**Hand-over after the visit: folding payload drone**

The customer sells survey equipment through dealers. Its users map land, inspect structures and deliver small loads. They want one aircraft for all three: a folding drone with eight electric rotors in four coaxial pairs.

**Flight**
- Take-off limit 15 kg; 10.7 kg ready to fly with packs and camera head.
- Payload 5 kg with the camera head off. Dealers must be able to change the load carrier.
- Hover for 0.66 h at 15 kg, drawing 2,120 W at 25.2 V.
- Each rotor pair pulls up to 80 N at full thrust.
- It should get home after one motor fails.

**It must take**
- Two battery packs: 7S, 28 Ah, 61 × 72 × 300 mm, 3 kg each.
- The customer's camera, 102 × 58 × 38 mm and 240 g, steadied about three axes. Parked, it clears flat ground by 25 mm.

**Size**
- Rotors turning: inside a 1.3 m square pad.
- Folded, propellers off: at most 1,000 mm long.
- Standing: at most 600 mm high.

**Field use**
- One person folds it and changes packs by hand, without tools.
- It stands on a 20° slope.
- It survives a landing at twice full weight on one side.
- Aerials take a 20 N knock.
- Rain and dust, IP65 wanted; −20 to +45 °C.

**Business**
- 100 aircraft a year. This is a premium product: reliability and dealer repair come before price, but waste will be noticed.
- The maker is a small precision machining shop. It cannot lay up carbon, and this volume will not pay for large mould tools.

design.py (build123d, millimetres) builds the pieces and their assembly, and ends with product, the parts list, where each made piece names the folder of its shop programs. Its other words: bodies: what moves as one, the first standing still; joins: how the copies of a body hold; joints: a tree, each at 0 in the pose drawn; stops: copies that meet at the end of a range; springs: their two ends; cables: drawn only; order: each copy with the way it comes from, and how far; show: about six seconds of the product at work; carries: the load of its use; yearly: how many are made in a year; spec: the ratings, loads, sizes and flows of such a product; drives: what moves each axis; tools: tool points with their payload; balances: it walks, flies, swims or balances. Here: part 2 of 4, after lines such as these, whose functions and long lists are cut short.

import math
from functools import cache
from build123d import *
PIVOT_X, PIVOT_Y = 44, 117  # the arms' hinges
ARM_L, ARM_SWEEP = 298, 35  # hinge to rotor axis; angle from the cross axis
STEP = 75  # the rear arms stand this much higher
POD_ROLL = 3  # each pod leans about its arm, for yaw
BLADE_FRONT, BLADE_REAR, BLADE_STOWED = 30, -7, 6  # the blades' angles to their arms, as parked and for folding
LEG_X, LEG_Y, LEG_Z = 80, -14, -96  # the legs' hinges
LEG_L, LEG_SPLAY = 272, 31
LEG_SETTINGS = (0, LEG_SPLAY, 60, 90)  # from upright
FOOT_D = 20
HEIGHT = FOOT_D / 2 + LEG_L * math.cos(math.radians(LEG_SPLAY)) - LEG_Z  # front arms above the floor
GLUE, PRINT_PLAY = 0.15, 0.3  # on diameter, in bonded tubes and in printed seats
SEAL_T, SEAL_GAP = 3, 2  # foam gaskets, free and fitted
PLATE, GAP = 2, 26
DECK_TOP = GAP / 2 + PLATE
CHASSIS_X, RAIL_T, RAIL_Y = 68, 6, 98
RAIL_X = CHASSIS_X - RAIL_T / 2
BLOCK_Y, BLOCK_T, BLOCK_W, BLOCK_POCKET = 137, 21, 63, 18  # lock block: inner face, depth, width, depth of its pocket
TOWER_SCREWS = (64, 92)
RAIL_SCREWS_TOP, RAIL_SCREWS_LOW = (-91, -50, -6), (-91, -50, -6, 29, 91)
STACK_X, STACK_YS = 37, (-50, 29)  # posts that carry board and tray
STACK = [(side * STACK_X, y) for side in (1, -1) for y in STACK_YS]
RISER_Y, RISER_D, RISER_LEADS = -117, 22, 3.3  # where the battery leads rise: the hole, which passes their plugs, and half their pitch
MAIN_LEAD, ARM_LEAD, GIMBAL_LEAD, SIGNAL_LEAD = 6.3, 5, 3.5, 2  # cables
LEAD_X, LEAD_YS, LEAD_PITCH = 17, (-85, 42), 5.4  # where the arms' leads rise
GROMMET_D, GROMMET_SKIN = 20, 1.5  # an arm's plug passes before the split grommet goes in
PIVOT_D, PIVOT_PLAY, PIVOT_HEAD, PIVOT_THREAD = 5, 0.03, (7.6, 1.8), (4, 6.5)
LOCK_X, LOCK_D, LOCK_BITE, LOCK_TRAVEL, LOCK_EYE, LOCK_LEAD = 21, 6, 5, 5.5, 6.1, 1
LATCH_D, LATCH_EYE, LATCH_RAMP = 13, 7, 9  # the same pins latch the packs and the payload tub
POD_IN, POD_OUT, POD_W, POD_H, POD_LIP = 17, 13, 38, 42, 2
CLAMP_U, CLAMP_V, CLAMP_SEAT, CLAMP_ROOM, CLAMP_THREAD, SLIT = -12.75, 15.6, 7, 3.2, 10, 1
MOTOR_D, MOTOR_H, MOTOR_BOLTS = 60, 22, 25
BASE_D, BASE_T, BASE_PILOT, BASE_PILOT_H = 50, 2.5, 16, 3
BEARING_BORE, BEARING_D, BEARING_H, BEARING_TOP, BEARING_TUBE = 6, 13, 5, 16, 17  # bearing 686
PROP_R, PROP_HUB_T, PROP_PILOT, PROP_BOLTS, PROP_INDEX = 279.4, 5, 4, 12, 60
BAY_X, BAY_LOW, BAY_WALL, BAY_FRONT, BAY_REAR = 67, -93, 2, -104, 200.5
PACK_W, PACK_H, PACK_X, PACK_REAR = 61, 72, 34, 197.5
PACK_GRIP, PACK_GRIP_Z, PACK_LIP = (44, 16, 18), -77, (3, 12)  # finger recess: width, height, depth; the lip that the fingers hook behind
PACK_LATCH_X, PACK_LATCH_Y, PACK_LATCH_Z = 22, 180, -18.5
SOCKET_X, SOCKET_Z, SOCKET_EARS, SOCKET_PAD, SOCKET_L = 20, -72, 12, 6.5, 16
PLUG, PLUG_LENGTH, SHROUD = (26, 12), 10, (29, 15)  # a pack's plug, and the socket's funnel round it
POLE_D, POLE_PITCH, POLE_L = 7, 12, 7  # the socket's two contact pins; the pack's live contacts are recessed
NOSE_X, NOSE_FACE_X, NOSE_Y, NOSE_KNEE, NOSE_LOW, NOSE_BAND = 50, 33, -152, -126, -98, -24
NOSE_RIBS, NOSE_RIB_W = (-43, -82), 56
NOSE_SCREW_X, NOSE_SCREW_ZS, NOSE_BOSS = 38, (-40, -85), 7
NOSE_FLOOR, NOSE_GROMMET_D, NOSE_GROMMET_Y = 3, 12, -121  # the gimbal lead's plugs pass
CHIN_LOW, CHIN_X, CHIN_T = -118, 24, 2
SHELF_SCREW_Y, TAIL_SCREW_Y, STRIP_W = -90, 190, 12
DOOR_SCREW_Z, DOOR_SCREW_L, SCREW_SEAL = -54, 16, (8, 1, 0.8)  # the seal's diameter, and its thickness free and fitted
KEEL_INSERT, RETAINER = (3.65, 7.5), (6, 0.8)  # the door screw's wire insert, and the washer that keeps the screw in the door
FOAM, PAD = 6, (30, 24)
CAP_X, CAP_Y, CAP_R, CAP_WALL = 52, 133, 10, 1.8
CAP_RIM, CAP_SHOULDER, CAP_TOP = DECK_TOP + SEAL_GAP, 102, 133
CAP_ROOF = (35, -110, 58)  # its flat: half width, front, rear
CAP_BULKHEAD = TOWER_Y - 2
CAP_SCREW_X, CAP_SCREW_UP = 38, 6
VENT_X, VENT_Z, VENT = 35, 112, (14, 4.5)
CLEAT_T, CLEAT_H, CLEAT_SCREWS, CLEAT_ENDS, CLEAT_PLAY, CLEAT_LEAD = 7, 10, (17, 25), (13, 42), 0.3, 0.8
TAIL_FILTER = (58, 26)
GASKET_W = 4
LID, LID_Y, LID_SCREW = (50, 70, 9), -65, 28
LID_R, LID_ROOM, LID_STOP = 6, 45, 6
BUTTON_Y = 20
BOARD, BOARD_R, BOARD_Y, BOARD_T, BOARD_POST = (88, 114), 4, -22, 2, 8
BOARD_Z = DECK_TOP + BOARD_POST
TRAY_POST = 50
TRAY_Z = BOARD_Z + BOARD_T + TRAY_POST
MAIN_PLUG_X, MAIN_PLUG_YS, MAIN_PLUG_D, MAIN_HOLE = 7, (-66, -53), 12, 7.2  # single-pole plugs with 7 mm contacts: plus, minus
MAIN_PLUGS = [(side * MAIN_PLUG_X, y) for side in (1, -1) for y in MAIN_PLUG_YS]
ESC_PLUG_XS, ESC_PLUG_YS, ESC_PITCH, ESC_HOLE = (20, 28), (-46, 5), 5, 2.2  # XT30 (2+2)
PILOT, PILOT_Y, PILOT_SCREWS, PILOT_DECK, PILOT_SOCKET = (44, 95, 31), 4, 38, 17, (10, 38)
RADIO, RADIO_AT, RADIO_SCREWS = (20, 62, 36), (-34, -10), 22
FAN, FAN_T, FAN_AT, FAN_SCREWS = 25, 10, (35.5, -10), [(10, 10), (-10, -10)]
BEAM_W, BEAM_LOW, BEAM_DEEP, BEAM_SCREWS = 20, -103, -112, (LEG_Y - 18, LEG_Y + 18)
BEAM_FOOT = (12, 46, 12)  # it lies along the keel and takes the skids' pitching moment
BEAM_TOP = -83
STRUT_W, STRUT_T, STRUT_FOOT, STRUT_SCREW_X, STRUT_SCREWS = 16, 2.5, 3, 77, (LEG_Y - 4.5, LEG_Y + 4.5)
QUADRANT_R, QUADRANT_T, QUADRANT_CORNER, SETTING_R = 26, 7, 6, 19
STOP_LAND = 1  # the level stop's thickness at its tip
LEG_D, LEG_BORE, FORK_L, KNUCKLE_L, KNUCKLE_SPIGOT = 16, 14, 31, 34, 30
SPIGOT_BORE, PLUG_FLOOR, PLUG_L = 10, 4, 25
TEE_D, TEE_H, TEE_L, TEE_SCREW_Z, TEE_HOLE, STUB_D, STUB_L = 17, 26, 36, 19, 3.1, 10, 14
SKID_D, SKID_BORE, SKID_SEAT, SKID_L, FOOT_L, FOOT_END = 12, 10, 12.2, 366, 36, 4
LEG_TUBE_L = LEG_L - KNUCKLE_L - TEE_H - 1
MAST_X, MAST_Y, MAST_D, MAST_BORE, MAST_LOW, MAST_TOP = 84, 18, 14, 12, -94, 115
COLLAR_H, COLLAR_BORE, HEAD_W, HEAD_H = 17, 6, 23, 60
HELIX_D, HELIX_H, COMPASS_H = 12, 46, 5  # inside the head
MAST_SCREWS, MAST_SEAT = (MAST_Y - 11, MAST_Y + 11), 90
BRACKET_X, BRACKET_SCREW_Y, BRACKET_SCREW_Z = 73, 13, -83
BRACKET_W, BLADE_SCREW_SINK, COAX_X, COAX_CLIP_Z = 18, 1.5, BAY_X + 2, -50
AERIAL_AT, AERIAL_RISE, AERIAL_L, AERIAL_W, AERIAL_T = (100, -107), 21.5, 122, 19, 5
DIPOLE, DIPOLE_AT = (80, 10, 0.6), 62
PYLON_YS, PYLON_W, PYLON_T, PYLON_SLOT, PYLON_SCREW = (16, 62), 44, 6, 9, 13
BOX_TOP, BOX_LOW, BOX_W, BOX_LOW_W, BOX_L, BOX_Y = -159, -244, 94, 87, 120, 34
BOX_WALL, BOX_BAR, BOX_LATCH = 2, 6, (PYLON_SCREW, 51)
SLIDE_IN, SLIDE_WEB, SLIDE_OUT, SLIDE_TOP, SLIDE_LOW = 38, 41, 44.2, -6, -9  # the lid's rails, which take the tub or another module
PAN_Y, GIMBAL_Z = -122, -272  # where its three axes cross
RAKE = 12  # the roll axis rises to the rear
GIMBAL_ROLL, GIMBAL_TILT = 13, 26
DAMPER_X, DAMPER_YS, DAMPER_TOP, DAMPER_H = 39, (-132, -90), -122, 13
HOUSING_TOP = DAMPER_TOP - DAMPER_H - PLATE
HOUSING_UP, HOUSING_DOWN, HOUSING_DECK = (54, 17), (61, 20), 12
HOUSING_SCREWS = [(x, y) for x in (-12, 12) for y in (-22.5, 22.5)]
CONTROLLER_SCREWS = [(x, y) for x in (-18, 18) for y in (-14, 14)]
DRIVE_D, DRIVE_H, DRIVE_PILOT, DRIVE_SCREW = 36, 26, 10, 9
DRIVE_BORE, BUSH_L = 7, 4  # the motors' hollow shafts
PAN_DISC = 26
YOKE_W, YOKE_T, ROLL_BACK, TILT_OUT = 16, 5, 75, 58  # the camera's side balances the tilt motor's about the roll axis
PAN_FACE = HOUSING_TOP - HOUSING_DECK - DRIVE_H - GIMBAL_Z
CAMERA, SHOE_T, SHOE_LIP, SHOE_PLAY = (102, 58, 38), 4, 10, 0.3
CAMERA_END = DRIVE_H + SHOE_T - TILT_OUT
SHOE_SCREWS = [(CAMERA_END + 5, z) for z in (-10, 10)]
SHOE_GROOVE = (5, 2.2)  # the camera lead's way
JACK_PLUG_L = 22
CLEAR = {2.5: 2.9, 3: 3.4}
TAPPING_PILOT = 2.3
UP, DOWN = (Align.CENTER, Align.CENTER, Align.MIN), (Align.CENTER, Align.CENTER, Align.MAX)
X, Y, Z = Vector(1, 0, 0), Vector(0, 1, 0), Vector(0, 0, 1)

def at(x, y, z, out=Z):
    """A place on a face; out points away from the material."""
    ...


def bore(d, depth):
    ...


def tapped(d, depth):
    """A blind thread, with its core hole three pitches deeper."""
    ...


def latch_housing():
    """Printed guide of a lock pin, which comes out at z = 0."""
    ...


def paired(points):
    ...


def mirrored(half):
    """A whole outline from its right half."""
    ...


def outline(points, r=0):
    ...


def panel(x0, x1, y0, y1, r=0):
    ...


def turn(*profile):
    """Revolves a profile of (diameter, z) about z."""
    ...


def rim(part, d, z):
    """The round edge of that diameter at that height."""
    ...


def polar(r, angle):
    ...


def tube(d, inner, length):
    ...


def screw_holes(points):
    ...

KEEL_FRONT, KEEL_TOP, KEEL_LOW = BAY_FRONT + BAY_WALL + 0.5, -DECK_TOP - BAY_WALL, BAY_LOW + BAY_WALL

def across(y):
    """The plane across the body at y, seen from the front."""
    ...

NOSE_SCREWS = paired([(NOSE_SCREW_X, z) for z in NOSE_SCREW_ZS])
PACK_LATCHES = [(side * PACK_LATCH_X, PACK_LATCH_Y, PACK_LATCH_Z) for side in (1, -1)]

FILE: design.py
def make_keel_insert():
    return tube(KEEL_INSERT[0], 3, KEEL_INSERT[1])


def make_door_pad():
    with BuildPart() as p:
        with BuildSketch():
            RectangleRounded(*PAD, 3)
        extrude(amount=FOAM)
    return p.part


def battery(side):
    """A 7S 28 Ah pack. In front its plug and the ramp that lifts the latch; behind, the latch's eye and a hooked grip."""
    inner, outer, top, front = PACK_X - PACK_W / 2, PACK_X + PACK_W / 2, KEEL_LOW + PACK_H, BAY_FRONT + BAY_WALL
    section = [(inner, KEEL_LOW), (outer, KEEL_LOW), (outer, top), (inner, top)]
    (grip_w, grip_h, grip_depth), (lip_t, lip_h) = PACK_GRIP, PACK_LIP
    with BuildPart() as p:
        extrude(across(PACK_REAR) * outline([(side * x, z) for x, z in section], 2), PACK_REAR - front)
        chamfer(p.faces().sort_by(Axis.Y)[0].edges(), 1.5)
        with BuildSketch(across(front)), Locations((side * SOCKET_X, SOCKET_Z)):
            RectangleRounded(*PLUG, 2)
        extrude(amount=PLUG_LENGTH)
        chamfer(p.faces().sort_by(Axis.Y)[0].edges(), 0.6)
        with Locations([at(side * SOCKET_X + pole * POLE_PITCH / 2, front - PLUG_LENGTH, SOCKET_Z, -Y) for pole in (1, -1)]):
            bore(POLE_D, POLE_L + 1)
        with BuildSketch(Plane.YZ.offset(side * PACK_LATCH_X)):
            add(outline([(front, top - LOCK_TRAVEL), (front + LATCH_RAMP, top), (front, top)]))
        extrude(amount=LATCH_D / 2, both=True, mode=Mode.SUBTRACT)
        with BuildSketch(Plane.XY.offset(top)), Locations((side * PACK_LATCH_X, PACK_LATCH_Y)):
            SlotOverall(LATCH_D, LATCH_EYE)
        extrude(amount=-LOCK_TRAVEL, mode=Mode.SUBTRACT)
        with BuildSketch(across(PACK_REAR)), Locations((side * PACK_X, PACK_GRIP_Z)):
            RectangleRounded(grip_w, grip_h, 5)
        extrude(amount=lip_t, mode=Mode.SUBTRACT)
        with BuildSketch(across(PACK_REAR - lip_t)), Locations((side * PACK_X, PACK_GRIP_Z + lip_h / 2)):
            RectangleRounded(grip_w, grip_h + lip_h, 5)
        extrude(amount=grip_depth - lip_t, mode=Mode.SUBTRACT)
    return p.part


def make_right_battery():
    return battery(1)


def make_left_battery():
    return battery(-1)


def make_battery_socket():
    """Its flange lies on z = 0. The funnel centres a pack's plug before the pins touch; its leads are moulded in. The three signal contacts are left out"""
    mouth = -SOCKET_PAD - BAY_WALL + 0.3
    floor = mouth + PLUG_LENGTH - 0.2
    with BuildPart() as p:
        with BuildSketch():
            RectangleRounded(SHROUD[0] + 3, SHROUD[1] + 3, 4)
            SlotOverall(2 * SOCKET_EARS + 7, 7, rotation=90)
        extrude(amount=3)
        with BuildSketch(Plane.XY.offset(mouth)):
            RectangleRounded(*SHROUD, 3.5)
        extrude(amount=SOCKET_L - mouth)
        with BuildSketch(Plane.XY.offset(mouth)):
            RectangleRounded(PLUG[0] + 0.2, PLUG[1] + 0.2, 2.1)
        extrude(amount=floor - mouth, mode=Mode.SUBTRACT)
        chamfer(p.faces().sort_by(Axis.Z)[0].inner_wires().edges(), 1)
        with Locations([(side * POLE_PITCH / 2, 0, floor) for side in (1, -1)]):
            Cylinder(POLE_D / 2, POLE_L, align=DOWN)
        chamfer(rim(p, POLE_D, floor - POLE_L), 0.6)
        with Locations([(0, side * SOCKET_EARS, 3) for side in (1, -1)]):
            bore(3.2, 3)
    return p.part


def nose_plan(inset=0):
    with BuildSketch() as s:
        add(outline(mirrored([(NOSE_FACE_X - inset / 2, NOSE_Y + inset), (NOSE_X - inset, NOSE_KNEE + inset / 3), (NOSE_X - inset, BAY_FRONT)])))
        fillet(s.vertices().filter_by_position(Axis.Y, NOSE_Y - 1, BAY_FRONT - 1), 3.5 - inset)
    return s.sketch


DAMPERS = paired([(DAMPER_X, y) for y in DAMPER_YS])
RISER_WAYS = [(GIMBAL_LEAD, 0, 7.1), *((MAIN_LEAD, x * RISER_LEADS, y * RISER_LEADS) for x in (1, -1) for y in (1, -1)), *((SIGNAL_LEAD, x, 0) for x in (6.3, -6.3))]


def make_nose():
    shelf, slant = BAY_LOW - NOSE_LOW, (NOSE_KNEE - NOSE_Y) / (NOSE_X - NOSE_FACE_X)
    rib_y = NOSE_Y + (NOSE_SCREW_X - NOSE_FACE_X) * slant
    with BuildPart() as p:
        extrude(Plane.XY.offset(NOSE_LOW) * nose_plan(), -DECK_TOP - PRINT_PLAY - NOSE_LOW)
        with BuildSketch(Plane.XY.offset(NOSE_LOW)):  # shelf under the bay, for the gimbal
            add(panel(-DAMPER_X - 8, DAMPER_X + 8, DAMPER_YS[0] - 8, DAMPER_YS[1] + 8, 7.9))
        extrude(amount=shelf)
        extrude(Plane.XY.offset(NOSE_LOW + NOSE_FLOOR) * nose_plan(BAY_WALL), -NOSE_LOW, mode=Mode.SUBTRACT)
        with BuildSketch(across(NOSE_Y + 1)):  # band and ribs on the face
            add(panel(-NOSE_FACE_X + 2, NOSE_FACE_X - 2, NOSE_BAND, -DECK_TOP - 1, 1))
        extrude(amount=3)
        for z in NOSE_RIBS:
            with BuildSketch(Plane.XY.offset(z - 1.5)):
                add(outline(mirrored([(NOSE_RIB_W / 2 - 3, NOSE_Y - 5), (NOSE_RIB_W / 2 + 0.6, NOSE_Y + 1)])))
            extrude(amount=3)
            with BuildSketch(across(NOSE_Y + 1)):
                with Locations((0, z + 3)), GridLocations(NOSE_RIB_W / 2 - 2, 0, 2, 1):
                    RectangleRounded(NOSE_RIB_W / 2 - 6, 5, 1)
            extrude(amount=3.5)
        with Locations([(side * NOSE_SCREW_X, rib_y, sum(NOSE_SCREW_ZS) / 2) for side in (1, -1)]):  # ribs on the slanted faces
            Cylinder(2, NOSE_SCREW_ZS[0] - NOSE_SCREW_ZS[1] - 10)
        with BuildPart():  # screw wells
            with Locations([at(x, BAY_FRONT - NOSE_BOSS, z, -Y) for x, z in NOSE_SCREWS]):
                Cylinder(4.4, BAY_FRONT - NOSE_Y, align=UP)
            extrude(Plane.XY.offset(NOSE_LOW) * nose_plan(BAY_WALL / 2), -NOSE_LOW, mode=Mode.INTERSECT)
        with Locations([at(x, BAY_FRONT - NOSE_BOSS - 3, z, -Y) for x, z in NOSE_SCREWS]):
            bore(3.2, 3)
            Cylinder(3, BAY_FRONT - NOSE_Y, align=UP, mode=Mode.SUBTRACT)
        with Locations([(x, y, DAMPER_TOP) for x, y in DAMPERS]):
            Cone(6, 7.5, NOSE_LOW - DAMPER_TOP, align=UP)
        with BuildSketch(across(DAMPER_YS[0])):  # chin between the front posts
            add(outline(mirrored([(DAMPER_X, NOSE_LOW), (DAMPER_X, NOSE_LOW - 6), (CHIN_X, CHIN_LOW)])))
        extrude(amount=CHIN_T)
        with Locations([at(x, y, DAMPER_TOP, -Z) for x, y in DAMPERS]):
            bore(4, 7.5)
        with Locations(at(0, SHELF_SCREW_Y, NOSE_LOW, -Z)):
            bore(CLEAR[3], shelf)
            bore(6.5, 1)
        with Locations(at(0, NOSE_GROMMET_Y, NOSE_LOW, -Z)):
            bore(NOSE_GROMMET_D, shelf)
        with Locations((0, NOSE_GROMMET_Y, NOSE_LOW + NOSE_FLOOR)):  # thinned to the grommet's groove
            bore(NOSE_GROMMET_D + 5, NOSE_FLOOR - PLATE)
    return p.part


# ---------------------------------------------------------------- cap and electrics
@cache
def cap_body(wall):
    """A faceted core, grown by the edge radius."""
    x, y = CAP_X - CAP_R, CAP_Y - CAP_R
    half, front, rear = CAP_ROOF
    with BuildPart() as p:
        loft([panel(-x, x, -y, y), Plane.XY.offset(CAP_SHOULDER) * panel(-x, x, -y, y), Plane.XY.offset(CAP_TOP - CAP_R) * panel(-half, half, front, rear)], ruled=True)
        offset(amount=CAP_R - wall, kind=Kind.ARC)
        split(bisect_by=Plane.XY.offset(CAP_RIM - wall))
    return p.part


CAP_SCREWS = [at(side * CAP_SCREW_X, end * CAP_Y, DECK_TOP + CAP_SCREW_UP + (STEP if end > 0 else 0), end * Y) for end in (-1, 1) for side in (1, -1)]
VENT_Y = -CAP_Y + 9  # front of the filters


def make_cap():
    with BuildPart() as p:
        add(cap_body(0))
        add(cap_body(CAP_WALL), mode=Mode.SUBTRACT)
        with BuildPart():  # bulkhead and the vents' ducts
            with Locations((0, CAP_BULKHEAD - CAP_WALL / 2, CAP_RIM)):
                Box(2 * CAP_X, CAP_WALL, CAP_TOP, align=UP)
            with BuildSketch(across(VENT_Y + FOAM)):
                with Locations(paired([(VENT_X, VENT_Z)])):
                    Rectangle(VENT[0] + 3, VENT[1] + 3)
            extrude(amount=20)
            add(cap_body(CAP_WALL / 2), mode=Mode.INTERSECT)
        with Locations((0, CAP_BULKHEAD, STEP + DECK_TOP + 0.3)):  # the tail lies over the rear cheek
            Box(3 * CAP_X, CAP_Y, CAP_TOP, align=(Align.CENTER, Align.MIN, Align.MAX), mode=Mode.SUBTRACT)
        with BuildSketch(across(VENT_Y + FOAM)):
            with Locations(paired([(VENT_X, VENT_Z)])):
                RectangleRounded(*VENT, 1.5)
        extrude(amount=20, mode=Mode.SUBTRACT)
        with BuildSketch(across(CAP_BULKHEAD)):  # air leaves by the tail
            with Locations((0, VENT_Z)), GridLocations(6, 0, 9, 1):
                SlotOverall(20, 2.5, rotation=90)
        extrude(amount=CAP_WALL, mode=Mode.SUBTRACT)
        with Locations(CAP_SCREWS):
            bore(CLEAR[3], CAP_WALL)
        with Locations([(0, LID_Y + end * LID_SCREW, CAP_TOP) for end in (1, -1)]):
            bore(3.2, CAP_WALL)
        with Locations((0, LID_Y, CAP_TOP)):
            bore(8, CAP_WALL)
        with Locations((0, BUTTON_Y, CAP_TOP)):
            bore(12 + PRINT_PLAY, CAP_WALL)
    return p.part


def make_vent_filter():
    with BuildPart() as p:
        with BuildSketch():
            RectangleRounded(*VENT, 1.5)
        extrude(amount=FOAM)
    return p.part


def make_tail_filter():
    with BuildPart() as p:
        with BuildSketch():
            RectangleRounded(*TAIL_FILTER, 3)
        extrude(amount=SEAL_T)
    return p.part


def make_cap_gasket():
    out, inner = GASKET_W - CAP_WALL, -CAP_WALL
    with BuildPart() as p:
        with BuildSketch():
            for grow, mode in ((out, Mode.ADD), (inner, Mode.SUBTRACT)):
                with BuildSketch(mode=mode) as edge:
                    add(panel(-CAP_X - grow, CAP_X + grow, -CAP_Y - grow, CAP_BULKHEAD + grow))
                    fillet(edge.vertices().group_by(Axis.Y)[0], CAP_R + grow)
        extrude(amount=SEAL_T)
    return p.part


def make_cap_cleat():
    first, last = CLEAT_ENDS
    with BuildPart() as p:
        extrude(panel(first, last, -CLEAT_T / 2, CLEAT_T / 2, 1), CLEAT_H)
        chamfer(p.faces().sort_by(Axis.Z)[-1].edges(), CLEAT_LEAD)
        with Locations([at(x, 0, CLEAT_H) for x in CLEAT_SCREWS]):
            bore(3, CLEAT_H)
        with Locations(at(CAP_SCREW_X, CLEAT_T / 2, CAP_SCREW_UP, Y)):
            bore(3, CLEAT_T)
    return p.part


def make_receiver_lid():
    """It stands on two stops, which set the gasket's squeeze."""
    w, length, h = LID
    with BuildPart() as p:
        with BuildSketch(Plane.XY.offset(SEAL_GAP)):
            RectangleRounded(w, length, LID_R)
        extrude(amount=h - SEAL_GAP)
        fillet(p.edges().group_by(Axis.Z)[-1], 2.5)
        with BuildSketch():
            RectangleRounded(LID_ROOM, LID_ROOM, 3)
        extrude(amount=h - 1.5, mode=Mode.SUBTRACT)
        with Locations([at(0, end * LID_SCREW, 0, -Z) for end in (1, -1)]):
            Cylinder(LID_STOP / 2, SEAL_GAP, align=DOWN)
            bore(TAPPING_PILOT, h - 1.5)
    return p.part


def make_lid_gasket():
    with BuildPart() as p:
        with BuildSketch():
            RectangleRounded(*LID[:2], LID_R)
            RectangleRounded(LID_ROOM, LID_ROOM, 3, mode=Mode.SUBTRACT)
            with GridLocations(0, 2 * LID_SCREW, 1, 2):
                Circle((LID_STOP + PRINT_PLAY) / 2, mode=Mode.SUBTRACT)
        extrude(amount=SEAL_T)
    return p.part


def make_receiver():
    with BuildPart() as p:
        with BuildSketch():
            RectangleRounded(42, 42, 3)
        extrude(amount=3)
        Box(25, 25, 7, align=UP)  # patch aerial
    return p.part


def make_arming_button():
    with BuildPart() as p:
        turn((0, -18), (11, -18), (11, -12), (12, -12), (12, 0), (14, 0), (14, 1), (13, 1.5), (9, 1.5), (9, 1.8), (0, 1.8))
        with Locations((2.5, 0, -18), (-2.5, 0, -18)):
            Box(0.5, 2.8, 5, align=DOWN)
    return p.part


def make_button_nut():
    with BuildPart() as p:
        with BuildSketch():
            RegularPolygon(7, 6, major_radius=False)
            Circle(6, mode=Mode.SUBTRACT)
        extrude(amount=-3)
    return p.part


def make_power_board():
    with BuildPart() as p:
        with BuildSketch():
            RectangleRounded(*BOARD, BOARD_R)
            with Locations([(x, y - BOARD_Y) for x, y in STACK]):
                Circle(1.6, mode=Mode.SUBTRACT)
            with Locations([(x, y - BOARD_Y) for x, y in MAIN_PLUGS]):
                Circle(MAIN_HOLE / 2, mode=Mode.SUBTRACT)
            with Locations([(x, y - BOARD_Y - k * ESC_PITCH) for x, y in ESC_PLUGS for k in (0, 1)]):
                Circle(ESC_HOLE / 2, mode=Mode.SUBTRACT)
        extrude(amount=BOARD_T)
    return p.part


MAIN_PLUG_H, ESC_PLUG_H = 30, 18


def plug(width, length, h):
    """A mated pair, keyed by two cut corners."""
    with BuildPart() as p:
        with BuildSketch() as s:
            Rectangle(width, length)
            chamfer(s.vertices().group_by(Axis.Y)[0], width / 4)
        extrude(amount=h)
        with BuildSketch(Plane.XY.offset(h / 2)):  # the seam between socket and plug
            Rectangle(width, length)
            Rectangle(width - 0.8, length - 0.8, mode=Mode.SUBTRACT)
        extrude(amount=0.5, mode=Mode.SUBTRACT)
    return p.part


def make_main_plug():
    """A mated pair; plus and minus have opposite genders, so that they cannot be swapped."""
    d, seam = MAIN_PLUG_D, MAIN_PLUG_H / 2
    with BuildPart() as p:
        turn((0, 0), (d, 0), (d, seam), (d - 1, seam), (d - 1, seam + 0.5), (d, seam + 0.5), (d, MAIN_PLUG_H - 4), (MAIN_LEAD + 2, MAIN_PLUG_H), (0, MAIN_PLUG_H))
    return p.part


def make_esc_plug():
    return plug(5.6, 15, ESC_PLUG_H)


def standoff(length):
    with BuildPart() as p:
        with BuildSketch():
            RegularPolygon(2.75, 6, major_radius=False)
        extrude(amount=length)
        Cylinder(1.5, 6, align=DOWN)
        with Locations((0, 0, length)):
            bore(3, 7 if length > 10 else 6)
    return p.part


def make_board_post():
    return standoff(BOARD_POST)


def make_tray_post():
    return standoff(TRAY_POST)


PILOT_BOLTS = [(0, PILOT_Y + end * PILOT_SCREWS) for end in (1, -1)]
RADIO_BOLTS = [(RADIO_AT[0], RADIO_AT[1] + end * RADIO_SCREWS) for end in (1, -1)]
FAN_BOLTS = [(FAN_AT[0] + x, FAN_AT[1] + y) for x, y in FAN_SCREWS]


def make_avionics_tray():
    half, front = CAP_X - 2.5, STACK_YS[0] - 6
    with BuildPart() as p:
        with BuildSketch():
            add(outline(mirrored([(22, front + 12), (30, front), (half, front), (half, STACK_YS[1] + 6), (14, STACK_YS[1] + 6), (10, 50)]), 3.5))
            screw_holes(STACK + PILOT_BOLTS + RADIO_BOLTS)
            with Locations(FAN_BOLTS):
                Circle(CLEAR[2.5] / 2, mode=Mode.SUBTRACT)
            with Locations(FAN_AT):
                Circle(FAN / 2 - 2, mode=Mode.SUBTRACT)
            add(panel(-15, 15, PILOT_Y - PILOT_SCREWS + 8, PILOT_Y + PILOT_SCREWS - 6, 6), mode=Mode.SUBTRACT)  # air for the autopilot
        extrude(amount=PLATE)
    return p.part


def make_autopilot():
    w, length, h = PILOT
    with BuildPart() as p:
        with BuildSketch():
            RectangleRounded(w, length, 4)
        extrude(amount=PILOT_DECK)
        with BuildSketch():  # the damped inertial cube
            RectangleRounded(38, 38, 3)
        extrude(amount=h)
        with BuildSketch(Plane.XY.offset(PILOT_DECK)):  # sockets
            with GridLocations(2 * PILOT_SOCKET[0], 2 * PILOT_SOCKET[1], 2, 2):
                Rectangle(14, 5)
        extrude(amount=-4, mode=Mode.SUBTRACT)
        with Locations([at(0, end * PILOT_SCREWS, 0, -Z) for end in (1, -1)]):
            bore(3, 7)
    return p.part


def make_radio():
    w, length, h = RADIO
    with BuildPart() as p:
        Box(w, length, h, align=UP)
        with Locations((w / 2, 0, 0)), GridLocations(0, 5, 1, 11):  # cooling fins
            Box(6, 2.5, h, align=UP, mode=Mode.SUBTRACT)
        with Locations([at(0, end * RADIO_SCREWS, 0, -Z) for end in (1, -1)]):
            bore(3, 7)
    return p.part


def make_fan():
    with BuildPart() as p:
        with BuildSketch():
            RectangleRounded(FAN, FAN, 2)
            Circle(FAN / 2 - 1, mode=Mode.SUBTRACT)
            Circle(6.5)
            with PolarLocations(FAN / 3, 7):
                Rectangle(7.5, 1.5, rotation=20)
            with Locations(FAN_SCREWS):
                Circle(1.4, mode=Mode.SUBTRACT)
        extrude(amount=FAN_T)
    return p.part


def grommet(d):
    """For a hole of d in a deck, closed by a skin. It is split, and goes round the laid leads; the split is left out"""
    inner, outer, top = d - 3, d + 3, PLATE + GROMMET_SKIN
    turn((inner, -1.5), (outer, -1.5), (outer, 0), (d, 0), (d, PLATE), (outer, PLATE), (outer, top), (0, top), (0, PLATE), (inner, PLATE))


def make_deck_grommet():
    """Its skin hugs an arm's two leads, and a slit closes on the thin ones."""
    with BuildPart() as p:
        grommet(GROMMET_D)
        with BuildSketch(Plane.XY.offset(PLATE)):
            with GridLocations(LEAD_PITCH, 0, 2, 1):
                Circle(ARM_LEAD / 2)
            SlotOverall(14.4, 1.4, rotation=90)
        extrude(amount=GROMMET_SKIN, mode=Mode.SUBTRACT)
    return p.part


def make_riser_grommet():
    with BuildPart() as p:
        grommet(RISER_D)
        for d, x, y in RISER_WAYS:
            with Locations((x, y, PLATE + GROMMET_SKIN)):
                bore(d, GROMMET_SKIN)
    return p.part


def make_nose_grommet():
    """It is split, closes round the gimbal's lead, and is pushed in from outside, cone first."""
    d, lead = NOSE_GROMMET_D, GIMBAL_LEAD
    with BuildPart() as p:
        turn((lead, -1.5), (d + 4, -1.5), (d + 4, 0), (d, 0), (d, PLATE), (d + 1.4, PLATE), (d - 2, PLATE + 4), (lead, PLATE + 4))
    return p.part


# ---------------------------------------------------------------- landing gear
def make_leg_beam():
    """Its thick ends stop the legs upright and level."""
    stop_x, stop_z, r = LEG_X - LEG_D / 2, LEG_Z + LEG_D / 2, QUADRANT_R
    reach = math.sqrt(r**2 - (LEG_D / 2) ** 2)
    tip = (LEG_X + math.sqrt(r**2 - (LEG_D / 2 + STOP_LAND) ** 2), stop_z + STOP_LAND)
    with BuildPart() as p:
        with BuildSketch(Plane.XZ) as half:
            with BuildLine():
                Polyline(tip, (LEG_X + 12, BEAM_TOP), (BAY_X + 1.5, BEAM_TOP), (BAY_X + 1.5, BAY_LOW),
                         (0, BAY_LOW), (0, BEAM_DEEP), (25, BEAM_DEEP), (48, BEAM_LOW), (stop_x - 8, BEAM_LOW),
                         (stop_x - 3, BEAM_LOW - 4), (stop_x - 3, LEG_Z - reach + 3), (stop_x, LEG_Z - reach))
                RadiusArc((stop_x, LEG_Z - reach), tip, -r)
            make_face()
            fillet([v for v in half.vertices() if 40 < v.X < stop_x - 2 and BEAM_LOW - 5 < v.Y < BAY_LOW + 1], 4.2)
            with Locations((LEG_X, LEG_Z)), Locations([(0, 0)] + [polar(SETTING_R, angle - 90) for angle in LEG_SETTINGS]):
                Circle(PIVOT_D / 2, mode=Mode.SUBTRACT)
            with Locations((21, (BAY_LOW + BEAM_DEEP) / 2)):
                SlotOverall(20, 10, mode=Mode.SUBTRACT)
        extrude(amount=BEAM_W / 2, both=True)
        for side in (1, -1):
            extrude(across(side * QUADRANT_T / 2) * panel(stop_x, stop_x + 2 * r, stop_z - 2 * r, stop_z, QUADRANT_CORNER), -side * BEAM_W, mode=Mode.SUBTRACT)
        mirror(about=Plane.YZ)
        with Locations((0, 0, BAY_LOW)):
            Box(*BEAM_FOOT, align=DOWN)
        with Locations([(0, y - LEG_Y, BAY_LOW) for y in BEAM_SCREWS]):
            bore(CLEAR[3], BEAM_FOOT[2])
        with Locations([(side * STRUT_SCREW_X, 0, BEAM_TOP) for side in (1, -1)]):
            tapped(3, 6)
    return p.part


def make_leg_strut():
    """Ties an end of the leg beam to the side frame, so that a landing on one skid does not load the bay."""
    face, toe, instep = CHASSIS_X + STRUT_T, STRUT_SCREW_X + 4, BEAM_TOP + STRUT_FOOT
    with BuildPart() as p:
        with BuildSketch(Plane.XZ) as s:
            add(outline([(CHASSIS_X, BEAM_TOP), (toe, BEAM_TOP), (toe, instep), (face, instep), (face, 5), (CHASSIS_X, 5)]))
            fillet(s.vertices().sort_by_distance((face, instep, 0))[0], 3.2)
        extrude(amount=STRUT_W / 2, both=True)
        with Locations([at(face, y - LEG_Y, 0, X) for y in STRUT_SCREWS] + [at(STRUT_SCREW_X, 0, instep)]):
            bore(CLEAR[3], STRUT_FOOT)
    return p.part


def make_leg_knuckle():
    """The leg runs down from the hinge at the origin."""
    spigot, end = LEG_BORE - GLUE, -KNUCKLE_L - KNUCKLE_SPIGOT
    with BuildPart() as p:
        with BuildSketch(Plane.XZ):
            Circle(LEG_D / 2)
            Rectangle(LEG_D, FORK_L, align=(Align.CENTER, Align.MAX))
        extrude(amount=BEAM_W / 2, both=True)
        turn((0, -FORK_L), (LEG_D, -FORK_L), (LEG_D, -KNUCKLE_L), (spigot, -KNUCKLE_L), (spigot, end), (0, end))
        chamfer(rim(p, spigot, end), 0.5)
        with Locations(at(0, 0, end, -Z)):
            bore(SPIGOT_BORE, KNUCKLE_SPIGOT)
        with Locations((0, 0, -QUADRANT_R - 1)):
            Box(2 * LEG_D, QUADRANT_T + 0.2, 2 * QUADRANT_R, align=UP, mode=Mode.SUBTRACT)
        with Locations([at(0, BEAM_W / 2, z, Y) for z in (0, -SETTING_R)]):
            bore(PIVOT_D, BEAM_W)
    return p.part


def make_leg_pin():
    with BuildPart() as p:
        turn((0, -26), (3.5, -26), (4.96, -25.2), (4.96, 0), (9, 0), (9, 5), (14, 8), (14, 12), (6, 12), (6, 15), (0, 15))
    return p.part


def make_leg_tube():
    return tube(LEG_D, LEG_BORE, LEG_TUBE_L)


def leg_plug_blank():
    """z = 0 lies on the tee."""
    with BuildPart() as p:
        turn((0, -STUB_L), (STUB_D - 0.05, -STUB_L), (STUB_D - 0.05, 0), (LEG_D, 0), (LEG_D, 1), (LEG_BORE - GLUE, 1), (LEG_BORE - GLUE, PLUG_L),
             (SPIGOT_BORE, PLUG_L), (SPIGOT_BORE, PLUG_FLOOR), (0, PLUG_FLOOR))
        chamfer(rim(p, STUB_D - 0.05, -STUB_L) + rim(p, LEG_BORE - GLUE, PLUG_L), 0.5)
    return p.part


def make_leg_plug():
    with BuildPart() as p:
        add(leg_plug_blank())
        with Locations(at(0, STUB_D / 2, TEE_SCREW_Z - TEE_H, Y)):
            bore(3, STUB_D)
    return p.part


def make_skid_tee():
    """The skid runs along y through the origin. The leg's plug is bonded in, and its screw bears in both walls."""
    with BuildPart() as p:
        with BuildSketch(Plane.XZ):
            Circle(TEE_D / 2)
            Rectangle(TEE_D, TEE_H, align=(Align.CENTER, Align.MIN))
        extrude(amount=TEE_D / 2, both=True)
        with BuildSketch(Plane.XY.offset(TEE_H)):
            Rectangle(2 * TEE_D, 2 * TEE_D)
            RectangleRounded(TEE_D, TEE_D, 5.5, mode=Mode.SUBTRACT)
        extrude(amount=TEE_D / 2 + 1 - TEE_H, mode=Mode.SUBTRACT)
        Cylinder(TEE_D / 2 - 1, TEE_L, rotation=(90, 0, 0))
        with Locations(at(0, TEE_L / 2, 0, Y)):
            bore(SKID_SEAT, TEE_L)
        with Locations((0, 0, TEE_H)):
            bore(STUB_D, STUB_L + 1)
        with Locations(at(0, -TEE_D / 2, TEE_SCREW_Z, -Y)):
            bore(TEE_HOLE, TEE_D)
    return p.part


def make_skid_tube():
    return tube(SKID_D, SKID_BORE, SKID_L)


FOOT_BORE = SKID_D - 0.4


def foot_body():
    """The skid's end lies at z = 0."""
    body, mouth = FOOT_D - 2.5, FOOT_END - FOOT_L
    with BuildPart() as p:
        turn((0, FOOT_END), (body, FOOT_END), (body, mouth), (0, mouth))
        fillet(rim(p, body, FOOT_END), 1.5)
        with Locations([(0, 0, mouth + 4 + 9 * k) for k in range(3)]):
            Torus(FOOT_D / 2 - 2.2, 2.2)
    return p.part


def make_foot():
    with BuildPart() as p:
        add(foot_body())
        bore(FOOT_BORE, FOOT_L)
    return p.part


# ---------------------------------------------------------------- mast and aerials
def make_aerial_bracket():
    """y = 0 is the plane of mast and blade."""
    x, z = AERIAL_AT
    with BuildPart() as p:
        with BuildSketch(Plane.XZ):
            add(outline([(BRACKET_X, BRACKET_SCREW_Z + 4), (MAST_X + 8, BRACKET_SCREW_Z + 4), (x + 7, z + 10), (x + 7, z - 10), (x - 12, z - 17), (BRACKET_X, MAST_LOW - 6)], 2))
        extrude(amount=BRACKET_W / 2, both=True)
        with Locations((BRACKET_X + 1.5, 0, BRACKET_SCREW_Z)):
            Box(3, 2 * BRACKET_SCREW_Y + 9, 9)
        with Locations([at(BRACKET_X + 3, side * BRACKET_SCREW_Y, BRACKET_SCREW_Z, X) for side in (1, -1)]):
            bore(3.2, 3)
        with Locations((MAST_X, 0, BRACKET_SCREW_Z + 4)):
            bore(MAST_D + PRINT_PLAY, BRACKET_SCREW_Z + 4 - MAST_LOW)
            bore(5, 50)
        with Locations(Pos(x, 0, z) * Rot(0, -AERIAL_RISE, 0) * Pos(-8.2, 0, 0)):  # pocket for the blade
            Box(30, AERIAL_T + PRINT_PLAY, AERIAL_W + PRINT_PLAY, align=(Align.MIN, Align.CENTER, Align.CENTER), mode=Mode.SUBTRACT)
        with Locations(at(x, -BRACKET_W / 2, z, -Y)):
            bore(6, BLADE_SCREW_SINK)
            bore(3.2, BRACKET_W / 2)
            bore(TAPPING_PILOT, BRACKET_W)
    return p.part


def make_aerial_blade():
    with BuildPart() as p:
        with BuildSketch():
            add(panel(-8, AERIAL_L, -AERIAL_W / 2, AERIAL_W / 2, 1.5))
            Circle(1.6, mode=Mode.SUBTRACT)
        extrude(amount=AERIAL_T / 2, both=True)
        with BuildSketch(Plane.XY.offset(AERIAL_T / 2)):  # bed of the dipole
            with Locations((DIPOLE_AT, 0)):
                RectangleRounded(DIPOLE[0] + 2, DIPOLE[1] + 2, 3.2)
        extrude(amount=-DIPOLE[2], mode=Mode.SUBTRACT)
    return p.part


def make_dipole():
    with BuildPart() as p:
        with BuildSketch():
            RectangleRounded(*DIPOLE[:2], 2.5)
        extrude(amount=DIPOLE[2])
    return p.part


def make_mast_tube():
    return tube(MAST_D, MAST_BORE, MAST_TOP - MAST_LOW)


def make_mast_clamp():
    """About the mast's axis. The rear screw draws the slit shut."""
    back, seat, reach = CHASSIS_X - MAST_X, MAST_SEAT - 2 - MAST_X, MAST_SCREWS[1] - MAST_Y
    with BuildPart() as p:
        with BuildSketch() as s:
            add(panel(back, seat, -reach - 4, reach + 4, 1))
            add(panel(0, MAST_D / 2 + 2.5, -7.5, 7.5, 3.5))
            fillet([v for v in s.vertices() if abs(v.X - seat) < 0.01 and abs(v.Y) < 8], 1.6)
            Circle(MAST_D / 2, mode=Mode.SUBTRACT)
            Rectangle(SLIT, 2 * reach, align=(Align.CENTER, Align.MIN), mode=Mode.SUBTRACT)
        extrude(amount=5, both=True)
        with Locations([at(seat, side * reach, 0, X) for side in (1, -1)]):
            bore(CLEAR[3], seat - back)
    return p.part

def make_mast_collar():
    plug_d = MAST_BORE - GLUE
    with BuildPart() as p:
        turn((COLLAR_BORE, -15), (plug_d, -15), (plug_d, 0), (MAST_D + 1.5, 0), (MAST_D + 1.5, COLLAR_H), (MAST_D - 1, COLLAR_H), (MAST_D - 1, COLLAR_H + 6),
             (COLLAR_BORE, COLLAR_H + 6))
        chamfer(rim(p, plug_d, -15) + rim(p, MAST_D - 1, COLLAR_H + 6), 0.5)
    return p.part


def make_mast_head():
    with BuildPart() as p:
        with BuildSketch():
            RectangleRounded(HEAD_W, HEAD_W, 4)
        extrude(amount=HEAD_H)
        fillet(p.edges().group_by(Axis.Z)[0] + p.edges().group_by(Axis.Z)[-1], 1.5)
        with BuildSketch(Plane.XY.offset(6)):
            RectangleRounded(HEAD_W - 3, HEAD_W - 3, 2.5)
        extrude(amount=HEAD_H - 7.5, mode=Mode.SUBTRACT)
        with Locations((0, 0, 6)):
            bore(MAST_D - 1 + PRINT_PLAY, 6)
    return p.part


def make_helical_aerial():
    with BuildPart() as p:
        Cylinder(HELIX_D / 2, HELIX_H, align=UP)
    return p.part


def make_compass():
    """Under the aerial, whose lead passes through it; the mast keeps it away from the battery leads."""
    return tube(HELIX_D, 2, COMPASS_H)


# ---------------------------------------------------------------- payload bay
PYLON_H, PYLON_BRIDGE, PYLON_WEB = BAY_LOW - BOX_TOP, 12, 1.5


def make_pylon():
    with BuildPart() as p:
        with BuildSketch(Plane.XZ):
            add(panel(-PYLON_W / 2, PYLON_W / 2, -PYLON_H, 0, 1))
            add(panel(-PYLON_SLOT / 2, PYLON_SLOT / 2, -2 * PYLON_H, -PYLON_BRIDGE, 1.6), mode=Mode.SUBTRACT)
        extrude(amount=PYLON_T / 2, both=True)
        with BuildSketch(across(PYLON_T / 2)):  # lightening pockets
            with GridLocations(2 * PYLON_SCREW, 0, 2, 1):
                add(panel(-6.5, 6.5, 11 - PYLON_H, -5, 4.2))
        extrude(amount=PYLON_T - PYLON_WEB, mode=Mode.SUBTRACT)
        bore(CLEAR[3], PYLON_BRIDGE)
        with Locations([at(side * PYLON_SCREW, 0, -PYLON_H, -Z) for side in (1, -1)]):
            tapped(3, 7)
    return p.part


BOX_HANGERS = paired([(PYLON_SCREW, y - BOX_Y) for y in PYLON_YS])


def slide_section(play=0):
    """Across the lid's two rails, with all that lies between them."""
    return outline(mirrored([(SLIDE_WEB + play, -BOX_WALL), (SLIDE_WEB + play, SLIDE_TOP), (SLIDE_OUT + play, SLIDE_TOP), (SLIDE_OUT + play, SLIDE_LOW - play)]))


def make_payload_lid():
    """The tub slides onto its rails from behind, until it meets their ends and the latch drops."""
    front, rear = -BOX_L / 2, BOX_L / 2 - BOX_WALL
    with BuildPart() as p:
        with BuildSketch():
            RectangleRounded(BOX_W, BOX_L, 4)
        extrude(amount=-BOX_WALL)
        with BuildPart() as rails:
            extrude(across(rear) * slide_section(), rear - front)
            chamfer(rails.edges().filter_by(Axis.Z).group_by(Axis.X)[0] + rails.edges().filter_by(Axis.Z).group_by(Axis.X)[-1], 2)
            extrude(panel(-SLIDE_IN, SLIDE_IN, front + BOX_WALL, BOX_L), SLIDE_LOW, mode=Mode.SUBTRACT)
        with Locations([(0, y - BOX_Y) for y in PYLON_YS]):  # two bars carry the rails from the pylons' screws
            Box(2 * SLIDE_IN, 10, BOX_BAR, align=DOWN)
        with Locations(BOX_HANGERS):
            bore(CLEAR[3], BOX_BAR)
        with Locations((*BOX_LATCH, -BOX_WALL)):
            latch_housing()
    return p.part


def make_payload_tub():
    low, top, (latch_x, latch_y) = BOX_LOW - BOX_TOP, -BOX_WALL - PRINT_PLAY, BOX_LATCH
    inside, crest = BOX_L / 2 - BOX_WALL, latch_y - LATCH_EYE / 2 - 1.5
    with BuildPart() as p:
        for wall, z_top, mode in ((0, top, Mode.ADD), (BOX_WALL, SLIDE_LOW, Mode.SUBTRACT)):
            loft([Plane.XY.offset(z) * panel(wall - w / 2, w / 2 - wall, wall - BOX_L / 2, BOX_L / 2 - wall, 4 - wall) for z, w in ((low + wall, BOX_LOW_W), (z_top, BOX_W))], mode=mode)
        fillet(p.edges().group_by(Axis.Z)[0], 1.5)
        extrude(across(inside) * slide_section(PRINT_PLAY), BOX_L, mode=Mode.SUBTRACT)
        with BuildSketch(Plane.YZ.offset(latch_x)):  # tongue with the latch's ramp and eye
            add(outline([(inside, top), (crest, top), (crest - LATCH_RAMP, top - LOCK_TRAVEL), (crest - LATCH_RAMP, SLIDE_LOW - 4), (inside + 1, SLIDE_LOW - 12), (inside + 1, top)]))
        extrude(amount=LATCH_D / 2, both=True)
        with Locations((latch_x, latch_y, top)):
            bore(LATCH_EYE, LOCK_TRAVEL)
    return p.part


# ---------------------------------------------------------------- gimbal
def make_damper():
    with BuildPart() as p:
        with Locations((0, 0, -DAMPER_H / 2)):
            Sphere(6.8)
            Box(20, 20, DAMPER_H - 3, mode=Mode.INTERSECT)
            Cylinder(5.5, DAMPER_H)
        Cylinder(1.5, 5, align=UP)
        with Locations(at(0, 0, -DAMPER_H, -Z)):
            bore(3, 5)
    return p.part


def make_gimbal_plate():
    ears = [(x, y - PAN_Y) for x, y in DAMPERS]
    with BuildPart() as p:
        with BuildSketch() as s:
            RectangleRounded(HOUSING_UP[0], HOUSING_UP[0], 4)
            for x, y in ears:
                SlotCenterPoint((x / 2, y / 2), (x, y), 13)
            fillet([v for v in s.vertices() if abs(abs(v.X) - HOUSING_UP[0] / 2) < 0.01 and abs(v.Y) < 22 or abs(v.Y - HOUSING_UP[0] / 2) < 0.01 and abs(v.X) < 22.9], 3.2)
            screw_holes(ears + HOUSING_SCREWS)
        extrude(amount=PLATE)
    return p.part


def drive_holes(depth, play=0.1):
    """For a gimbal motor: its pilot, which is also the way for the leads, and two screws."""
    bore(DRIVE_PILOT + play, depth)
    with GridLocations(0, 2 * DRIVE_SCREW, 1, 2):
        bore(CLEAR[3], depth)


def make_lead_bush():
    """Keeps the leads off the arms' edges; z = 0 is its mouth."""
    d = DRIVE_PILOT + 0.18
    with BuildPart() as p:
        turn((DRIVE_BORE, 0), (d, 0), (d, -BUSH_L), (DRIVE_BORE, -BUSH_L))
        chamfer(rim(p, DRIVE_BORE, 0), 0.8)
        chamfer(rim(p, d, -BUSH_L), 0.3)
    return p.part


JACK_Z, JACK_LEAD_X, CONTROLLER_Z = -28, 22, 5.5 - HOUSING_DECK


def make_gimbal_housing():
    (up_w, up_h), (down_w, down_h) = HOUSING_UP, HOUSING_DOWN
    with BuildPart() as p:
        with BuildSketch():
            RectangleRounded(up_w, up_w, 4)
        extrude(amount=-up_h)
        with BuildSketch(Plane.XY.offset(-up_h)):
            RectangleRounded(down_w, down_w, 3)
        extrude(amount=-down_h)
        with BuildSketch():  # room for the controller
            RectangleRounded(up_w - 4, up_w - 4, 2)
            with Locations(HOUSING_SCREWS):
                Circle(3.5, mode=Mode.SUBTRACT)
        extrude(amount=3 - HOUSING_DECK, mode=Mode.SUBTRACT)
        with Locations([(x, y, CONTROLLER_Z) for x, y in CONTROLLER_SCREWS]):
            Cylinder(2.5, 2.5, align=DOWN)
            bore(1.8, CONTROLLER_Z + HOUSING_DECK)
        with BuildSketch(Plane.XY.offset(-HOUSING_DECK)):  # room for the pan motor
            RectangleRounded(up_w - 4, 38, 2)
        extrude(amount=-8, mode=Mode.SUBTRACT)
        with BuildSketch(Plane.XY.offset(-up_h - 2)):
            RectangleRounded(down_w - 4, down_w - 4, 2)
        extrude(amount=4 - down_h, mode=Mode.SUBTRACT)
        with Locations(at(0, 0, -up_h - down_h, -Z)):
            bore(DRIVE_D + 2, 2)
        with Locations((0, 0, 3 - HOUSING_DECK)):
            drive_holes(3, PRINT_PLAY)
            with Locations((JACK_LEAD_X, 0)):
                bore(4, 3)
        with Locations((0, -up_w / 2 + 1, -2)):  # the wall behind the recesses
            Box(up_w - 4, 5.5, 13, align=(Align.CENTER, Align.MIN, Align.MAX))
        with Locations(HOUSING_SCREWS):
            bore(TAPPING_PILOT, 9)
        with BuildSketch(across(-up_w / 2)):  # two recesses and a slot, all blind
            with Locations(paired([(19.5, -11)])):
                RectangleRounded(8, 6, 1)
            with Locations((0, -8)):
                Rectangle(12, 1.6)
        extrude(amount=-5, mode=Mode.SUBTRACT)
        with Locations((down_w / 2, 0, JACK_Z)):
            Box(6, 10 + PRINT_PLAY, 6 + PRINT_PLAY, mode=Mode.SUBTRACT)
    return p.part


def make_gimbal_controller():
    with BuildPart() as p:
        Box(48, 36, 1.6, align=UP)
        with GridLocations(14, 16, 3, 2):
            Box(7, 7, 3, align=UP)
        with Locations([(x, y, 1.6) for x, y in CONTROLLER_SCREWS]):
            bore(2.4, 1.6)
    return p.part


def make_gimbal_socket():
    with BuildPart() as p:
        Box(10, 10, 6, align=(Align.MAX, Align.CENTER, Align.CENTER))
        Box(1, 12, 8, align=(Align.MIN, Align.CENTER, Align.CENTER))
    return p.part


def make_gimbal_plug():
    with BuildPart() as p:
        turn((0, 0), (6, 0), (6, 8), (4.6, 10), (4.6, JACK_PLUG_L - 5), (6, JACK_PLUG_L - 4), (6, JACK_PLUG_L), (0, JACK_PLUG_L))
    return p.part


def make_gimbal_stator():
    with BuildPart() as p:
        turn((DRIVE_BORE, -1), (DRIVE_PILOT, -1), (DRIVE_PILOT, 0), (DRIVE_D, 0), (DRIVE_D, 12), (12.1, 12), (12.1, 3), (DRIVE_BORE, 3))
        chamfer(rim(p, DRIVE_D, 0), 1)
        with Locations([at(0, side * DRIVE_SCREW, 0, -Z) for side in (1, -1)]):
            bore(3, 6.5)
    return p.part


def make_gimbal_rotor():
    with BuildPart() as p:
        turn((DRIVE_BORE, 3.05), (12, 3.05), (12, 12.5), (DRIVE_D, 12.5), (DRIVE_D, DRIVE_H - 3), (26, DRIVE_H - 3), (26, DRIVE_H),
             (DRIVE_PILOT, DRIVE_H), (DRIVE_PILOT, DRIVE_H + 1), (DRIVE_BORE, DRIVE_H + 1))
        chamfer(rim(p, DRIVE_D, DRIVE_H - 3), 1)
        with Locations([at(0, side * DRIVE_SCREW, DRIVE_H) for side in (1, -1)]):
            bore(3, 6.5)
    return p.part


def elbow(a, b, t, r, tips, rake=0):
    """A bent strip of thickness t: along y = b from x = -tips[0], round a corner, and down at a from the origin to tips[1] past it."""
    out, up = Vector(*polar(1, rake)), Vector(*polar(1, rake + 90))
    corners = [out * (a - k) + up * ((b - k - (a - k) * out.Y) / up.Y) for k in (0, t)]
    ends = [out * (a - k) - up * tips[1] for k in (0, t)]
    with BuildSketch() as s:
        add(outline([(-tips[0], b), *((v.X, v.Y) for v in (corners[0], *ends, corners[1])), (-tips[0], b - t)]))
        for corner, radius in zip(corners, (r, r - t)):
            fillet(s.vertices().sort_by_distance(corner)[0], radius)
    return s.sketch


def motor_seat(d):
    """A disc at the end of an arm that runs along x."""
    with BuildSketch() as s:
        Circle(d / 2)
        add(panel(0, d / 2 + 6, -YOKE_W / 2, YOKE_W / 2))
        fillet([v for v in s.vertices() if 0 < v.X < d / 2 and v.Y], 4.2)
    return s.sketch


def make_pan_arm():
    """About the point where the gimbal's axes cross."""
    back = ROLL_BACK + YOKE_T
    with BuildPart() as p:
        extrude(Plane.YZ * elbow(back, PAN_FACE, YOKE_T, 36, (0, 14), RAKE), YOKE_W / 2, both=True)
        extrude(Pos(0, 0, PAN_FACE) * Rot(0, 0, 90) * motor_seat(PAN_DISC), -YOKE_T)
        with Locations((0, 0, PAN_FACE), Rot(RAKE, 0, 0) * Pos(0, back, 0) * Rot(-90, 0, 0)):
            drive_holes(YOKE_T)
    return p.part


def make_roll_arm():
    back, out = ROLL_BACK - DRIVE_H, TILT_OUT + YOKE_T
    with BuildPart() as p:
        extrude(mirror(elbow(out, back, YOKE_T, 18, (14, 0)), Plane.YZ), YOKE_W / 2, both=True)
        extrude(Plane.YZ.offset(-out) * motor_seat(DRIVE_D), YOKE_T)
        with Locations(Pos(0, back, 0) * Rot(-90, 0, 90), Pos(-out, 0, 0) * Rot(0, -90, 0)):
            drive_holes(YOKE_T)
    return p.part


def make_camera_shoe():
    _, depth, h = CAMERA
    end, half = CAMERA_END - SHOE_T, depth / 2 + 2
    with BuildPart() as p:
        with BuildSketch():
            add(panel(end, CAMERA_END + SHOE_LIP, -half, half))
            add(panel(CAMERA_END, 0, -depth / 2 - SHOE_PLAY, depth / 2), mode=Mode.SUBTRACT)
        extrude(amount=h / 2, both=True)
        with Locations(Pos(CAMERA_END, 0, 0) * Rot(0, 90, 0)):
            drive_holes(SHOE_T)
            with GridLocations(0, 2 * DRIVE_SCREW, 1, 2):
                bore(6, 2)
        with Locations((CAMERA_END, 0, 0)):
            Box(SHOE_GROOVE[1], SHOE_GROOVE[0], h / 2, align=(Align.MAX, Align.CENTER, Align.MIN), mode=Mode.SUBTRACT)
        with Locations([at(x, half, z, Y) for x, z in SHOE_SCREWS]):
            bore(CLEAR[3], 2)
    return p.part


CAMERA_PLUG = (26, 8)


def make_camera():
    """The lens looks along -z."""
    length, depth, h = CAMERA
    with BuildPart() as p:
        with Locations((CAMERA_END + length / 2, 0, 0)):
            Box(*CAMERA)
        fillet(p.faces().sort_by(Axis.X)[-1].edges() + p.edges().filter_by(Axis.X), 1.5)
        with Locations(at(CAMERA_END + length / 2, 0, -h / 2, -Z)):
            Cylinder(22, 1.2, align=UP)
            with Locations((0, 0, 1.2)):
                bore(32, 2)
        with Locations((*CAMERA_PLUG, h / 2)):
            Box(14, 8, 7, align=UP)
        with Locations([at(x, depth / 2, z, Y) for x, z in SHOE_SCREWS]):
            bore(3, 6)
    return p.part


# ---------------------------------------------------------------- standard fasteners
def screw(d, length, head_d, head_h, key, domed):
    with BuildPart() as p:
        if domed:
            with BuildSketch(Plane.XZ):
                with BuildLine():
                    dome = RadiusArc((head_d / 2, 0.15 * head_h), (0.22 * head_d, head_h), -0.6 * head_d)
                    Polyline(dome @ 1, (0, head_h), (0, 0), (head_d / 2, 0), dome @ 0)
                make_face()
            revolve(axis=Axis.Z)
        else:
            Cylinder(head_d / 2, head_h, align=UP)
        Cylinder(d / 2, length, align=DOWN)
        with BuildSketch(Plane.XY.offset(head_h)):
            RegularPolygon(key / 2, 6, major_radius=False)
        extrude(amount=-0.6 * head_h, mode=Mode.SUBTRACT)
    return p.part


@cache
def button_screw(d, length):
    return screw(d, length, 1.9 * d - 0.05 * (d < 3), 0.55 * d, d - 1, True)


@cache
def cap_screw(d, length):
    return screw(d, length, 2 * d - 0.5, d, d - 0.5, False)


@cache
def tapping_screw(length, d=2.9):
    with BuildPart() as p:
        turn((0, -length), (0.2 * d, -length), (d, 0.8 * d - length), (d, 0), (1.9 * d, 0), (1.9 * d, 0.48 * d), (1.25 * d, 0.83 * d), (0, 0.83 * d))
        with Locations((0, 0, 0.83 * d)), PolarLocations(0, 2, angular_range=180):
            Box(d, d / 4, d / 2, align=DOWN, mode=Mode.SUBTRACT)
    return p.part


@cache
def dowel(d, length):
    with BuildPart() as p:
        Cylinder(d / 2, length, align=UP)
        chamfer(p.edges().filter_by(GeomType.CIRCLE), 0.1 * d)
    return p.part


def make_thumb_screw():
    with BuildPart() as p:
        turn((0, -DOOR_SCREW_L), (3, -DOOR_SCREW_L), (3, 0), (6, 0), (6, 5), (12, 5), (12, 7.5), (0, 7.5))
        with Locations((0, 0, 5)), PolarLocations(6, 24):
            Box(0.6, 0.6, 2.5, rotation=(0, 0, 45), align=UP, mode=Mode.SUBTRACT)
    return p.part


@cache
def lock_nut():
    with BuildPart() as p:
        with BuildSketch():
            RegularPolygon(3.5, 6, major_radius=False)
        extrude(amount=3.2)
        Cylinder(3.3, 5, align=UP)
        Cylinder(2, 5, align=UP, mode=Mode.SUBTRACT)
    return p.part


def make_fan_nut():
    with BuildPart() as p:
        with BuildSketch():
            RegularPolygon(2.5, 6, major_radius=False)
            Circle(1.25, mode=Mode.SUBTRACT)
        extrude(amount=2)
    return p.part


def make_insert():
    with BuildPart() as p:
        Cylinder(2, 4, align=DOWN)
        bore(3, 4)
    return p.part


# ---------------------------------------------------------------- places
BODY = Pos(0, 0, HEIGHT)
FLIP = Rot(180, 0, 0)
ALONG_X, ALONG_Y = Rot(0, 90, 0), Rot(-90, 0, 0)  # turn a piece's z to x or y
CORNERS = {"front right": (1, -1), "rear right": (1, 1), "rear left": (-1, 1), "front left": (-1, -1)}
SIDES = {"right": 1, "left": -1}
HANDS = [sx * sy for sx, sy in CORNERS.values()]
HINGES = [BODY * Pos(sx * PIVOT_X, sy * PIVOT_Y, STEP * (sy > 0)) for sx, sy in CORNERS.values()]
ARMS = [h * Rot(0, 0, 90 - sx * (90 - sy * ARM_SWEEP)) for h, (sx, sy) in zip(HINGES, CORNERS.values())]
ROOTS = [arm * FLIP if hand > 0 else arm for arm, hand in zip(ARMS, HANDS)]
PODS = [arm * Pos(ARM_L, 0, 0) * Rot(hand * POD_ROLL, 0, 0) for arm, hand in zip(ARMS, HANDS)]
CLAMPS = [pod * FLIP if hand > 0 else pod for pod, hand in zip(PODS, HANDS)]
LOCKS = [BODY * at(sx * LOCK_X, sy * BLOCK_Y, STEP * (sy > 0), sy * Y) for sx, sy in CORNERS.values()]
LATCHES = {"right pack latch": BODY * Pos(PACK_LATCHES[0]), "left pack latch": BODY * Pos(PACK_LATCHES[1]), "payload latch": BODY * Pos(0, BOX_Y, BOX_TOP) * Pos(*BOX_LATCH, -BOX_WALL)}
PINS = dict(zip((f"{corner} lock" for corner in CORNERS), LOCKS)) | LATCHES
PARKED = [hand * (BLADE_REAR if sy > 0 else BLADE_FRONT) for hand, (_, sy) in zip(HANDS, CORNERS.values())]
# Motors count arm by arm, the upper one first.
MOTORS = [pod * way * Pos(0, 0, POD_H / 2) for pod in PODS for way in (Rot(), FLIP)]
ROTORS = [pod * Rot(0, 0, angle) * way * Pos(0, 0, POD_H / 2) for pod, angle in zip(PODS, PARKED) for way in (Rot(), FLIP)]
BELLS = [rotor * Rot(0, 0, PROP_INDEX * round(PARKED[k // 2] / BLADE_FRONT) * (-1) ** k) for k, rotor in enumerate(ROTORS)]
PROPS = [rotor * (Pos(0, 0, MOTOR_H + PROP_HUB_T) * FLIP if k % 2 else Pos(0, 0, MOTOR_H)) for k, rotor in enumerate(ROTORS)]
CLOCKWISE = [(hand > 0) != lower for hand in HANDS for lower in (False, True)]
BEARING_ZS = (-BASE_PILOT_H, BEARING_TOP - BEARING_H)
LEGS = [BODY * Pos(side * LEG_X, LEG_Y, LEG_Z) * Rot(0, -side * LEG_SPLAY, 0) for side in SIDES.values()]
STRUTS = [BODY * Pos(0, LEG_Y, 0) * Rot(0, 0, 90 - 90 * side) for side in SIDES.values()]
SKIDS = [leg * Pos(0, 0, -LEG_L) for leg in LEGS]
BRACKETS = [BODY * Pos(0, MAST_Y, 0) * Rot(0, 0, 90 - 90 * side) for side in SIDES.values()]
BLADES = [b * Pos(AERIAL_AT[0], 0, AERIAL_AT[1]) * Rot(0, -AERIAL_RISE, 0) * Rot(-90 * side, 0, 0) for b, side in zip(BRACKETS, SIDES.values())]
MAST = BODY * Pos(MAST_X, MAST_Y, 0)
BOX = BODY * Pos(0, BOX_Y, BOX_TOP)
BOARD_TOP, TRAY_TOP = BOARD_Z + BOARD_T, TRAY_Z + PLATE
ESC_PLUGS = [(sx * x, ESC_PLUG_YS[sy > 0]) for sx, sy in CORNERS.values() for x in ESC_PLUG_XS]
HOUSING = BODY * Pos(0, PAN_Y, HOUSING_TOP)
GIMBAL = BODY * Pos(0, PAN_Y, GIMBAL_Z)
RAKED = GIMBAL * Rot(RAKE, 0, 0)
ROLLED = RAKED * Rot(0, -GIMBAL_ROLL, 0)
TILTED = ROLLED * Rot(-GIMBAL_TILT, 0, 0)
# The gimbal's motors count pan, roll, tilt.
DRIVES = [HOUSING * Pos(0, 0, -HOUSING_DECK) * FLIP, RAKED * Pos(0, ROLL_BACK, 0) * Rot(90, 0, 0), ROLLED * Pos(-TILT_OUT, 0, 0) * ALONG_X]
OUTPUTS = [DRIVES[0], ROLLED * Pos(0, ROLL_BACK, 0) * Rot(90, 0, 90), TILTED * Pos(-TILT_OUT, 0, 0) * ALONG_X]
LOW, HIGH = -DECK_TOP, DECK_TOP  # the outer faces of a pair of plates

if __name__ == "__main__":
    made = {name[5:]: make() for name, make in list(globals().items()) if name.startswith("make_") and make.__module__ == __name__}
    m3x6, m3x8, m3x10, m3x12, m25x8 = *(button_screw(3, n) for n in (6, 8, 10, 12)), button_screw(2.5, 8)
    tapping = tapping_screw(9.5)
    assembly = Compound(children=[
        BODY * Pos(0, 0, LOW) * made["lower_deck"],  # Lower deck-1
        BODY * Pos(0, 0, GAP / 2) * made["upper_deck"],  # Upper deck-1
        *[BODY * Pos(0, 0, STEP + z) * made["rear_cheek"] for z in (LOW, GAP / 2)],  # Rear cheek
        *[BODY * Pos(side * RAIL_X, 0, 0) * made["side_frame"] for side in (1, -1)],  # Side frame
        *[BODY * Pos(side * RAIL_X, 0, STEP - GAP / 2) * made["tower_block"] for side in (1, -1)],  # Tower block
        *[BODY * Pos(x, y, 0) * made["deck_spacer"] for x, y in STACK],  # Deck spacer
        BODY * made["keel"],  # Keel-1
        BODY * at(0, BAY_REAR - 0.5, DOOR_SCREW_Z, -Y) * made["keel_insert"],  # Keel insert-1
        *[BODY * at(x, y, LOW, -Z) * m3x8 for x, y in paired([(RAIL_X, y) for y in RAIL_SCREWS_LOW]) + STACK],  # Lower deck screw
        *[BODY * at(x, y, HIGH) * m3x8 for x, y in paired([(RAIL_X, y) for y in RAIL_SCREWS_TOP])],  # Upper deck screw
        *[BODY * at(x, y, STEP + HIGH) * cap_screw(3, 35) for x, y in paired([(RAIL_X, y) for y in TOWER_SCREWS])],  # Tower screw
